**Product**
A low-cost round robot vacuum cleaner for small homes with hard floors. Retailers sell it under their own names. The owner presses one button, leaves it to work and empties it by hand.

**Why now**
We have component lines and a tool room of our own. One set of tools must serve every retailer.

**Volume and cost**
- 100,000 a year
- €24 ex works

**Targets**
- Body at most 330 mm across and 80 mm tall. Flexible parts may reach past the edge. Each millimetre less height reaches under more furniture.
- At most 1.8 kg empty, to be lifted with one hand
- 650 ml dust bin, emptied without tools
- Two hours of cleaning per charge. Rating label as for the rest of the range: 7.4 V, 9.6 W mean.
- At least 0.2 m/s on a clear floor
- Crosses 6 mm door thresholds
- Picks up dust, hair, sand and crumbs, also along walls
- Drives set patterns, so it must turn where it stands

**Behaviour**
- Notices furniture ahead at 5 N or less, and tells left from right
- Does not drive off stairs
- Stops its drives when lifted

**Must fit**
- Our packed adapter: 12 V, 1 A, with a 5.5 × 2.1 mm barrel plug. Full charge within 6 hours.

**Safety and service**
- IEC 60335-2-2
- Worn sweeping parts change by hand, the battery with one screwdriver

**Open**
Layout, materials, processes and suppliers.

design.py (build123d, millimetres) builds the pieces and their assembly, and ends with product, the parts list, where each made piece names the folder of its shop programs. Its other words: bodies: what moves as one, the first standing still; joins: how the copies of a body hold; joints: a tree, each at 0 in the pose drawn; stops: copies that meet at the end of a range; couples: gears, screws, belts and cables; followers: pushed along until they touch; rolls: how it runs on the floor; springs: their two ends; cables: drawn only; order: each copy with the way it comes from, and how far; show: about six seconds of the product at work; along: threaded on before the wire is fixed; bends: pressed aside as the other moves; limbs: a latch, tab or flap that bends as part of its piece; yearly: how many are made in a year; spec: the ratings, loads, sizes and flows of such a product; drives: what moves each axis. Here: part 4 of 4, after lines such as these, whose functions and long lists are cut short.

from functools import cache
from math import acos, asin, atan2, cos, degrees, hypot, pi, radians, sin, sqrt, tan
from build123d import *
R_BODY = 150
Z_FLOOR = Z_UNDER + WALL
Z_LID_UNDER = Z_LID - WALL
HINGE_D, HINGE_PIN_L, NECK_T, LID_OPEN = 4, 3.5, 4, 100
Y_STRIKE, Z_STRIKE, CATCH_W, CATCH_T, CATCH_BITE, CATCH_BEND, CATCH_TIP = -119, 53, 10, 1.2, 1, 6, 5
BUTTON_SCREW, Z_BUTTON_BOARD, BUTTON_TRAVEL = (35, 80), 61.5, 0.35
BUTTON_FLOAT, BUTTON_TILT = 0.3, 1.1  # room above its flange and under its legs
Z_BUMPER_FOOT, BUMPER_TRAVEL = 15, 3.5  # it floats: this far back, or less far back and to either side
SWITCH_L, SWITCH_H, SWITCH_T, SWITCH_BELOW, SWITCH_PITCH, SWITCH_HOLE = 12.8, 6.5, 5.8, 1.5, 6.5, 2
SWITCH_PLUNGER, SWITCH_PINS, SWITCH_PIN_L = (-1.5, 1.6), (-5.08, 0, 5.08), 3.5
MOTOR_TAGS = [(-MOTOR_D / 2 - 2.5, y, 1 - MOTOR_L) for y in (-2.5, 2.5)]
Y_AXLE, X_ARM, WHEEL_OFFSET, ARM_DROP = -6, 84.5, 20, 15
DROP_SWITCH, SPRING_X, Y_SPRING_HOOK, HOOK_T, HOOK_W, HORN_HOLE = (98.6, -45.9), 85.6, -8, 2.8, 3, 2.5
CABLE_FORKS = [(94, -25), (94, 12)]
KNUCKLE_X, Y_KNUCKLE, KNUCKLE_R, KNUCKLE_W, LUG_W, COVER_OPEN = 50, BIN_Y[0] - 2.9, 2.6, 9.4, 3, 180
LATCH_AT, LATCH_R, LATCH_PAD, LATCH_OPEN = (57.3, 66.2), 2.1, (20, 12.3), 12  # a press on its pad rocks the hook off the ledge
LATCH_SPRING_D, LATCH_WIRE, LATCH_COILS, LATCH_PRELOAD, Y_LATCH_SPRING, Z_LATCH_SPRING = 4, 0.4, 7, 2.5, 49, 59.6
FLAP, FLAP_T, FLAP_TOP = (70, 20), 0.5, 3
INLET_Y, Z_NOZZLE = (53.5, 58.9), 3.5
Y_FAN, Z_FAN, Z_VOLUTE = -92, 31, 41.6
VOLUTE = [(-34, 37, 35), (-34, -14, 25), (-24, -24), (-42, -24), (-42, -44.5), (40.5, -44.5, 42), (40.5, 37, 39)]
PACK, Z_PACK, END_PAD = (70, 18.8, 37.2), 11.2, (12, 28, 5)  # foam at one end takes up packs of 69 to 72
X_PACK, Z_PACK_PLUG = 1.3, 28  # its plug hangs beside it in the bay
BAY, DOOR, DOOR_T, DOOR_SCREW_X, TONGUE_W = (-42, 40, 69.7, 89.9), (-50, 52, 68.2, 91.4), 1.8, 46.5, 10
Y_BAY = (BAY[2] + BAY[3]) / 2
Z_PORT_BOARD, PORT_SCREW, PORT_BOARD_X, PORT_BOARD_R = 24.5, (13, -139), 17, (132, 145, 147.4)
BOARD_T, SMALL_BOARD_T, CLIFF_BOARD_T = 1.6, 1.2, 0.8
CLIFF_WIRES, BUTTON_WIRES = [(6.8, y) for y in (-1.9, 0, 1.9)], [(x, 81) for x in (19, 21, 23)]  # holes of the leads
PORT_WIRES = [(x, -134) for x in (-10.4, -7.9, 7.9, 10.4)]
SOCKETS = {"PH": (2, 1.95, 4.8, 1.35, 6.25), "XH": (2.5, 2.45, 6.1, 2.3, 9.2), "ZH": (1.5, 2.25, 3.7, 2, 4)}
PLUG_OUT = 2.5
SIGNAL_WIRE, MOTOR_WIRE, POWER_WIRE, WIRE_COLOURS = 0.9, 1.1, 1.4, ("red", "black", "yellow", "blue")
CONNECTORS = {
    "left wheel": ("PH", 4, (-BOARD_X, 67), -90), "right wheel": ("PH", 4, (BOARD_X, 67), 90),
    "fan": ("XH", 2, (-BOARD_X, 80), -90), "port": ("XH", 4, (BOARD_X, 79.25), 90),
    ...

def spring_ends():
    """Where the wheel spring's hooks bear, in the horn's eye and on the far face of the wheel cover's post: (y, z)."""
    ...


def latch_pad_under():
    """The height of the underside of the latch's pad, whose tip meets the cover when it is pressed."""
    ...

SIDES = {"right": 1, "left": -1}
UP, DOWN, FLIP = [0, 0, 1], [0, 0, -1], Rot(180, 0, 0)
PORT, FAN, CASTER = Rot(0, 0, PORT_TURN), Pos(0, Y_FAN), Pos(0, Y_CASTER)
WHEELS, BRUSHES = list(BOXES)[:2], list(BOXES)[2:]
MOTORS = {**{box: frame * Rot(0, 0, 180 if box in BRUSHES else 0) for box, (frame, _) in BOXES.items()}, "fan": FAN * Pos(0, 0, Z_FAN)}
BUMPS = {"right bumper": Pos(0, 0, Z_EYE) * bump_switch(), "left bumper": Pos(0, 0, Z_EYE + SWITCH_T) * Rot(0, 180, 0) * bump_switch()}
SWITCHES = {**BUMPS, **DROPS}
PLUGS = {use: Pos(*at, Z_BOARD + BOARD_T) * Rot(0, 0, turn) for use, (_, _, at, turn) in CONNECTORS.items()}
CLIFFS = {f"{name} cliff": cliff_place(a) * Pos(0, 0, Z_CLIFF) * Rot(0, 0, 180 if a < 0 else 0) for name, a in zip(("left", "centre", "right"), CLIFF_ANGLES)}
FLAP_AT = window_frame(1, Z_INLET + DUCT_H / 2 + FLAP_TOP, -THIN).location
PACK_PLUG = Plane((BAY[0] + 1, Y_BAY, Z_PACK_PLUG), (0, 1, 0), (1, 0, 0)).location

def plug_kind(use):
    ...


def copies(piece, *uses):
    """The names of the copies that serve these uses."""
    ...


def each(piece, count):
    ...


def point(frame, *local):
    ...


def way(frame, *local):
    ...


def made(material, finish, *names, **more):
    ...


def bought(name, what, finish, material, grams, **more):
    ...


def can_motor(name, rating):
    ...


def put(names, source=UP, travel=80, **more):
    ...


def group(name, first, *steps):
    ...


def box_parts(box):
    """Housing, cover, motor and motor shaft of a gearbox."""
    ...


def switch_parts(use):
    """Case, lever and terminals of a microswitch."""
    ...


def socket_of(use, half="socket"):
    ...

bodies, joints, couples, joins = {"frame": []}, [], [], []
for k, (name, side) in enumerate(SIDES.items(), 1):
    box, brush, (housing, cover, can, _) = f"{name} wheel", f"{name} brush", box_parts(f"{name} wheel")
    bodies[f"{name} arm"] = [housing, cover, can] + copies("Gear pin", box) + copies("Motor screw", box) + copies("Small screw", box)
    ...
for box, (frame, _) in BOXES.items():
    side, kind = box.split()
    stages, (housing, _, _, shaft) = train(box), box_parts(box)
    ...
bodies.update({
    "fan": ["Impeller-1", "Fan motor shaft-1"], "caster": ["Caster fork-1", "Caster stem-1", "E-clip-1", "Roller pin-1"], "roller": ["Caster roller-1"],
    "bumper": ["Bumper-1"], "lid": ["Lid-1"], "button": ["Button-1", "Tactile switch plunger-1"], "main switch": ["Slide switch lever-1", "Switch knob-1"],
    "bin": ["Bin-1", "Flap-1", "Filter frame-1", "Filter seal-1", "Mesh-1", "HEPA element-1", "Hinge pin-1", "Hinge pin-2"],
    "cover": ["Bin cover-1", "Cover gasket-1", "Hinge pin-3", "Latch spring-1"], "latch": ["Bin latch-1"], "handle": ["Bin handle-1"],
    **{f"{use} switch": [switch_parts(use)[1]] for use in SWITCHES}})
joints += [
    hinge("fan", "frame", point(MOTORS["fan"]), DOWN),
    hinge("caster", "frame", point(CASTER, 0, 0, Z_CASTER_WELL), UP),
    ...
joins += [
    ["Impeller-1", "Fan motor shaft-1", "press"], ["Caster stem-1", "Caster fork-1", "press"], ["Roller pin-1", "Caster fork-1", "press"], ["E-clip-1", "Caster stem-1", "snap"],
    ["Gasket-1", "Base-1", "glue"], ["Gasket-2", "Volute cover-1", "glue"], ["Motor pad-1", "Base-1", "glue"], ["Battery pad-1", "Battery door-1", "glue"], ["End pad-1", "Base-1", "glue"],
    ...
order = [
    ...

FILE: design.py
    {"put": ["@door"], "turn": {"at": [DOOR[0], Y_BAY, Z_FLOOR], "axis": [0, 1, 0], "angle": 10}, "path": [[2.5, 0, -0.45], [0, 0, -20]]},
    put(copies("Small screw", "door"), DOWN, 20),
    *[put(socket_of(use, "plug"), path=[way(at, 0, 1 - SOCKETS[CONNECTORS[use][0]][4], 0), [0, 0, 6], way(at, 0, 4, 0), [0, 0, 30]]) for use, at in PLUGS.items()],
    group("filter", "Filter frame-1", put("Mesh-1", [0, -1, 0], 20), put("HEPA element-1", [0, -1, 0], 20), put("Filter seal-1", [0, 1, 0], 25)),
    group("cover", "Bin cover-1", put("Cover gasket-1", DOWN, 15), put("Bin handle-1", UP, 20)),
    group("bin", "Bin-1", put("Flap-1", path=[[0, -5, 0], [0, 0, 50]]), put("@filter"), put("@cover", UP, 20), put("Hinge pin-1", [1, 0, 0], 20), put("Hinge pin-2", [-1, 0, 0], 20),
          put("Latch spring-1", UP, 15), put("Bin latch-1", UP, 20, turn={"at": [0, *LATCH_AT], "axis": [1, 0, 0], "angle": LATCH_OPEN - 1}), put("Hinge pin-3", [1, 0, 0], 20)),
    group("button board", "Button board-1", put(["Tactile switch-1", "Tactile switch plunger-1"], UP, 10)),
    group("top", "Shell-1", put("@bin"), put("Lid-1", UP, 40), put("Panel-1", UP, 30), put(copies("Small screw", "panel"), DOWN, 60),
          put("Button-1", DOWN, 60), put("@button board", DOWN, 60), put(copies("Small screw", "button"), DOWN, 60)),
    put("@top"), put(copies("Big screw", "shell"), DOWN, 50),
    put("Inlet nozzle-1", DOWN, 15), put("Inlet lip-1", DOWN, 15), put(each("Felt washer", 2), DOWN, 20),
    *[step for k, box in enumerate(BRUSHES, 1) for step in (
        group(box, f"Brush hub-{k}", put(copies("Tuft", box), DOWN, 10), put(f"Brush cap-{k}", DOWN, 10)), put(f"@{box}", DOWN, 25))]]


def harness(use, pins, d, route, ends, body="frame", straight=0):
    """A wire from each of those pins of a plug, side by side along the route, to its end (frame, point, the way in), which it may meet by a straight length."""
    series, ways, *_ = CONNECTORS[use]
    pitch, _, high, *_ = SOCKETS[series]
    starts = [point(PLUGS[use], (pin - (ways + 1) / 2) * pitch, -PLUG_OUT, high / 2 - 0.3) for pin in pins]
    line, across_route = [Vector(p) for p in (starts[0], *route, point(ends[0][0], *ends[0][1]))], [Vector(way(PLUGS[use], 1, 0, 0))]
    for before, after in zip(line, line[2:]):
        side = (after - before).cross(Vector(UP)).normalized()
        across_route.append(side if side.dot(across_route[-1]) > 0 else -side)
    wires = []
    for k, (start, (frame, end, way_in)) in enumerate(zip(starts, ends)):
        between = [["frame", point(Pos(Vector(p) + side * (k - (len(pins) - 1) / 2) * d))] for p, side in zip(route, across_route[1:])]
        between += [[body, point(frame, *(Vector(end) - Vector(way_in) * straight))]] if straight else []
        wires.append({"d": d, "finish": f"{WIRE_COLOURS[k]} plastic",
                      "through": [["frame", start, way(PLUGS[use], 0, -1, 0)], *between, [body, point(frame, *end), way(frame, *way_in)]]})
    return wires


def motor_ends(use):
    return [(MOTORS[use], tag, (1, 0, 0)) for tag in MOTOR_TAGS]


def switch_ends(use):
    return [(SWITCHES[use], (x, -SWITCH_BELOW - SWITCH_PIN_L, SWITCH_T / 2), (0, 1, 0)) for x in SWITCH_PINS[:2]]


def pin_tops(use):
    """The same two terminals, where the wires come down onto them."""
    down = -way(SWITCHES[use], 0, 0, 1)[2]
    return [(frame, (x, y + 1, z - 0.6 * down), (0, 0, down)) for frame, (x, y, z), _ in switch_ends(use)]


def hole_ends(frame, holes, z, way_in=DOWN):
    return [(frame, (x, y, z), way_in) for x, y in holes]


def on_side(side, *route):
    return [(side * x, y, z) for x, y, z in route]


def trunk(z):
    """Round the bin's well and through the forks on the wheel cover."""
    return [(72, 65, z), (86, 59, z), (93, 42, z), *[(x, y, z) for x, y in reversed(CABLE_FORKS)]]


PACK_PINS = [k * SOCKETS["XH"][0] for k in (-1, 0, 1)]

cables = [
    *harness("battery", (1, 2, 3), POWER_WIRE, [(-22, 131.8, 53), (-22, 131.8, 47), (-22.5, 126, 43.6), (-24, 119, 44.5), (-36, 106, 45.5), (-49, 93, 40), (-53, 86, 27), (-58, 76, 30), (-55, 77, 43), (-46, Y_BAY, 45.8)],
             [(PACK_PLUG, (x, sum(SOCKETS["XH"][3:]), 2.75), (0, -1, 0)) for x in PACK_PINS]),  # its slack lets the plug follow the pack out of the bay
    *[{"d": POWER_WIRE, "finish": f"{colour} plastic", "through": [["frame", point(PACK_PLUG, x, -PLUG_OUT, 2.75), DOWN], ["frame", [X_PACK - PACK[0] / 2, Y_BAY + x, Z_PACK + 6], [1, 0, 0]]]}
      for x, colour in zip(PACK_PINS, WIRE_COLOURS)],
    *harness("port", (1, 2, 3, 4), SIGNAL_WIRE, [(58, 76.5, 56.5), (61, 68, 58.5), *trunk(58.5), (98, -44, 61.5), (103, -62, 60), (111, -73, 55), (111.5, -80, 47)],
             hole_ends(PORT, PORT_WIRES, Z_PORT_BOARD), straight=10),
    *harness("fan", (1, 2), MOTOR_WIRE, on_side(-1, (57.5, 77.5, 56.5), (60, 69, 58.5), *trunk(58.5), (98, -44, 61.5), (99, -64, 60), (88, -86, 54), (72, -100, 32), (54, -98, 17), (36, -93, 13)), motor_ends("fan")),
    *harness("centre cliff", (1, 2, 3), SIGNAL_WIRE, [(0, 133, 50), (4, 133.5, 36)], hole_ends(CLIFFS["centre cliff"], CLIFF_WIRES, CLIFF_BOARD_T)),
    *harness("button", (1, 2, 3), SIGNAL_WIRE, [(18.5, 131.5, 57.5), (12, 130.5, 61), (10, 124, 62), (6, 115, 61), (-11, 113, 61), (-18, 106, 61), (-11, 99, 61), (14, 98, 60), (21, 92, 57.5), (21, 84.5, 56.2)], hole_ends(Pos(), BUTTON_WIRES, Z_BUTTON_BOARD - BOARD_T, UP))]
for name, side in SIDES.items():
    cables += [
        *harness(f"{name} wheel", (1, 2), MOTOR_WIRE, on_side(side, *trunk(56.5), (98, -44, 60), (97, -64, 58), (84, -80, 56), (70, -91, 44), (66, -88.5, 33)), motor_ends(f"{name} wheel"), f"{name} arm"),
        *harness(f"{name} wheel", (3, 4), SIGNAL_WIRE, on_side(side, *trunk(54.5), (99.5, -34, 54.8)), switch_ends(f"{name} drop")),
        *harness(f"{name} brush", (1, 2), MOTOR_WIRE, on_side(side, (58, 92, 56.5), (62, 102, 58), (69, 108, 58), (77, 104, 58), (87, 90, 58), (94, 72, 60.5)), motor_ends(f"{name} brush")),
        *harness(f"{name} cliff", (1, 2, 3), SIGNAL_WIRE, on_side(side, (59, 100, 54), (66, 108.5, 52), (76, 105.5, 50), (94, 87, 48.5), (114, 78, 44), (121.5, 71.5, 30), (119.8, 67.5, 21.6)),
                 hole_ends(CLIFFS[f"{name} cliff"], CLIFF_WIRES, CLIFF_BOARD_T)),
        *harness(f"{name} bumper", (1, 2), SIGNAL_WIRE, on_side(side, (57, 108, 53), (63, 111, 47), (71, 111, 43), (77.5, 106, 38)), pin_tops(f"{name} bumper"))]

MICROSWITCH = "subminiature microswitch with lever, 13 x 6, 3 A, PCB"
LONG_LEVER = "subminiature microswitch with long lever, 13 x 6, 3 A, 0.25 N, PCB"
TACTILE = "tactile switch 6 x 6 x 4.3, surface mount, 1.6 N"
SLIDING = "slide switch SPDT 6.7 x 2.7, side lever, surface mount, 12 V 50 mA"
KNURLED = "steel pin 2 x 16, knurled at one end"
product = {
    "name": "Round robot vacuum cleaner",
    "yearly": 100000,
    "pieces": {
        **made("ABS", "white plastic", "Shell", "Bumper", "Lid", "Panel"), **made("PC", "white plastic", "Button"),
        **made("ABS", "#202124 plastic", "Base", "Battery door", "Port insert", "Switch knob", "Right wheel cover", "Left wheel cover", "Brush hub", "Brush cap", "Volute", "Volute cover"),
        **made("ABS", "grey plastic", "Wheel", "Bin cover", "Bin handle", "Filter frame"), **made("ABS", "clear", "Bin"), **made("PC", "dark red clear", "Cliff window"),
        **made("PA6", "black plastic", "Right arm", "Left arm", "Arm cover", "Brush housing", "Brush cover"), **made("PA6", "white plastic", "Caster roller"),
        **made("acetal (POM)", "white plastic", "Pinion", "Middle gear", "Last gear", "Output gear", "Impeller"), **made("acetal (POM)", "black plastic", "Caster fork", "Bin latch"),
        **made("TPE", "black rubber", "Tyre", "Inlet lip", "Inlet nozzle"), **made("rubber", "black rubber", "Flap"),
        **made("foam", "black foam", "Gasket", "Cover gasket", "Filter seal", "Motor pad", "Battery pad", "End pad"), **made("felt", "grey felt", "Felt washer"), **made("fabric", "white fabric", "Mesh"),
        **made("cold-heading steel C10C", "zinc steel", "Caster stem"), **made("spring steel", "steel", "Wheel spring"), **made("stainless steel 304", "stainless steel", "Latch spring"),
        **made("stainless spring steel 301", "stainless steel", "Right leaf spring", "Left leaf spring", flexible=True),
        **made("FR4", "green plastic", "Main board", "Button board", "Port board", "Cliff board"),
        **can_motor("Wheel motor", "6500 rpm, 2 mN m"), **can_motor("Brush motor", "5000 rpm, 1.5 mN m"), **can_motor("Fan motor", "13000 rpm, 2.5 mN m, 5 W"),
        **bought("Battery", "lithium-ion pack 2S 18650, 7.4 V 3500 mAh, with protection board and thermistor", "blue plastic", "lithium-ion cells", 110),
        **bought("HEPA element", "pleated HEPA filter element 80 x 40 x 10", "white paper", "paper", 5),
        **bought("Tuft", "tuft of nylon bristles 3 x 65", "black plastic", "PA6", 0.25, flexible=True),
        **bought("Microswitch", MICROSWITCH, "black plastic", "pbt", 0.45), **bought("Microswitch lever", MICROSWITCH, "stainless steel", "stainless steel 301", 0.1),
        **bought("Microswitch terminals", MICROSWITCH, "silver-plated", "brass", 0.066),
        **bought("Bumper switch", LONG_LEVER, "black plastic", "pbt", 0.45), **bought("Bumper switch lever", LONG_LEVER, "stainless steel", "stainless steel 301", 0.18),
        **bought("Bumper switch terminals", LONG_LEVER, "silver-plated", "brass", 0.066),
        **bought("Tactile switch", TACTILE, "black plastic", "PA6", 0.2), **bought("Tactile switch plunger", TACTILE, "black plastic", "PA6", 0.03),
        **bought("Slide switch", SLIDING, "stainless steel", "stainless steel", 0.08), **bought("Slide switch lever", SLIDING, "black plastic", "PA6", 0.01),
        **bought("Charging socket", "DC barrel socket 5.5 x 2.1, for boards, 24 V 2.5 A", "black plastic", "PA6", 1.3),
        **{f"{kind} {half}": {"bought": f"JST {kind} {what}", "finish": "white plastic", "material": "PA6", "grams": 0.25}
           for kind in map(plug_kind, PLUGS) for half, what in (("socket", "side-entry socket for boards"), ("plug", "plug with crimp contacts"))},
        **bought("Battery plug", "JST XH 3-way plug with crimp contacts", "white plastic", "PA6", 0.25),
        **bought("In-line socket", "XH 3-way in-line socket with crimp pins", "white plastic", "PA6", 0.5),
        **bought("Roller pin", KNURLED, "steel", "steel", 0.4), **bought("Hinge pin", KNURLED, "steel", "steel", 0.4),
        "Big screw": {"bought": "TAPPING 2.9x9.5"}, "Small screw": {"bought": "TAPPING 2.2x6.5"},
        "Motor screw": {"bought": "ISO7045 M2.5x4"},  # with a nylon locking patch
        **bought("Washer", "large washer 2.7 x 8 x 0.8 (DIN 9021)", "zinc steel", "steel", 0.28), "Gear pin": {"bought": "ISO2338 2x14"}, "E-clip": {"bought": "DIN6799 3.2"}},
    "bodies": bodies, "joins": joins, "joints": joints, "couples": couples,
    "stops": [*[{"joint": f"{name} arm", "at": at, "between": [f"{name.title()} arm-1", f"{name.title()} wheel cover-1"]} for name in SIDES for at in (0, ARM_DROP)],
              *[{"joint": "bumper", "at": at, "between": ["Bumper-1", "Base-1"]} for at in (0, BUMPER_TRAVEL)],
              {"joint": "lid", "at": 0, "between": ["Lid-1", "Shell-1"]}, {"joint": "lid", "at": LID_OPEN, "between": ["Lid-1", "Panel-1"]},
              {"joint": "bin", "at": 0, "between": ["Bin-1", "Base-1"]}, *[{"joint": "handle", "at": at, "between": ["Bin handle-1", "Bin cover-1"]} for at in (0, 180)],
              *[{"joint": "latch", "at": at, "between": ["Bin latch-1", "Bin cover-1"]} for at in (0, LATCH_OPEN)], {"joint": "cover", "at": COVER_OPEN, "between": ["Bin cover-1", "Bin-1"]},
              {"joint": "button", "at": -BUTTON_FLOAT, "between": ["Button-1", "Panel-1"]}, {"joint": "button", "at": BUTTON_TRAVEL, "between": ["Tactile switch plunger-1", "Tactile switch-1"]}],
    "followers": [{"joint": f"{use} switch", "between": [switch_parts(use)[1], "Bumper-1" if use in BUMPS else f"{use.split()[0].title()} arm-1"], "toward": -1} for use in SWITCHES],
    "limbs": [{"name": "catch", "of": "Lid-1", "box": [[-CATCH_W, Y_STRIKE - 2, Z_STRIKE - CATCH_TIP - 1], [CATCH_W, Y_STRIKE + 3, Z_LID_UNDER - 1]],
               "at": [0, Y_STRIKE + 1, Z_LID_UNDER - 1], "axis": [1, 0, 0], "range": [0, CATCH_BEND]},
              {"name": "flap", "of": "Flap-1", "box": [[-FLAP[0], -FLAP[1] - 1, -1], [FLAP[0], -FLAP_TOP, 1]], "at": point(FLAP_AT, 0, -FLAP_TOP, FLAP_T / 2), "axis": [-1, 0, 0], "range": [0, 40]}],
    "bends": [["Right leaf spring-1", "Bumper-1"], ["Left leaf spring-1", "Bumper-1"]],
    "springs": [{"copy": f"Wheel spring-{k}", "from": [f"{name} arm", [side * SPRING_X, *spring_ends()[0]]], "to": ["frame", [side * SPRING_X, *spring_ends()[1]]]}
                for k, (name, side) in enumerate(SIDES.items(), 1)]
               + [{"copy": "Latch spring-1", "from": ["cover", [0, Y_LATCH_SPRING, Z_LATCH_SPRING]], "to": ["latch", [0, Y_LATCH_SPRING, latch_pad_under()]]}],
    "rolls": {"along": [0, 1, 0], "wheels": [["right wheel", "Tyre-1"], ["left wheel", "Tyre-2"], ["roller", "Caster roller-1"]]},
    "drives": [*[{"joint": box, "by": box_parts(box)[2:], "rated": 0.12, "peak": 0.5, "speed": 430} for box in WHEELS],
               *[{"joint": box, "by": box_parts(box)[2:], "rated": 0.03, "peak": 0.15, "speed": 1000} for box in BRUSHES],
               {"joint": "fan", "by": ["Fan motor-1", "Fan motor shaft-1"], "rated": 0.0025, "peak": 0.014, "speed": 78000}],
    # Rails
    #   12 V 1 A from the adapter: charging socket > 1.5 A fuse and two-way suppressor on the port board > port lead > charger on the main board > battery, 8.4 V 0.88 A
    #   7.4 V from the battery: its plug in the bay > battery lead > 3 A slow fuse on the main board; the slide switch (port lead) turns the rail on and off, and so cuts all drives
    #   3.3 V 0.1 A at most from the regulator on the main board, fed by the battery's rail or the adapter: controller and floor sensors; with the adapter in, the controller locks the drives
    # Loads and inputs
    #   wheel motors, 0.3 A each and 1 A at most: the two bridges of the motor driver; wheel leads, pins 1 and 2
    #   brush motors, 0.1 A each and 0.17 A at their rated torque: a MOSFET, a diode and a shunt each; brush leads, the left socket wired the other way round so that both sweep inward
    #   fan motor, 0.7 A and 2.9 A if jammed: MOSFET, diode, a shunt that the controller reads and a 1.25 A resettable fuse; fan lead with a 3 A plug
    #   floor sensors: the controller pulses their lamps (pin 1 of each lead), and takes the light with the lamp off from that with it on (pin 2)
    #   drop switches (wheel leads, pins 3 and 4), bumper switches and the start and stop button: controller inputs, by their own leads
    "cables": cables,
    "order": order,
    "show": [{"move": {"button": BUTTON_TRAVEL}, "seconds": 0.2}, {"move": {"button": 0}, "light": True, "seconds": 0.2},
             {"move": {"roll": 300, "right brush": 1080, "left brush": 1080, "fan": 3600}, "seconds": 1.6, "steady": True},
             {"move": {"bumper": BUMPER_TRAVEL}, "seconds": 0.2},
             {"move": {"roll": 150, "bumper": 0, "right brush": 1800, "left brush": 1800, "fan": 6120}, "seconds": 1, "steady": True},
             {"move": {"catch": CATCH_BEND}, "seconds": 0.1}, {"move": {"lid": LID_OPEN}, "seconds": 0.7}, {"move": {"handle": 90}, "seconds": 0.4}, {"move": {"bin": 70}, "seconds": 0.7},
             {"move": {"handle": 0, "latch": LATCH_OPEN}, "seconds": 0.25}, {"move": {"cover": COVER_OPEN / 2}, "seconds": 0.6}],
    "spec": {"size": [2 * R_BODY, 2 * R_BODY, 72], "grams": 1500, "volts": 7.4, "watts": 9.6, "run_hours": 2,
             "flows": [{"of": "air", "bar": 0.01, "in": [0, sum(INLET_Y) / 2, Z_FLOOR + 2], "out": point(FAN, VOLUTE[3][0] + 3, -34, Z_VOLUTE - 5), "open": {"flap": 40}, "bore": 8}]},
}
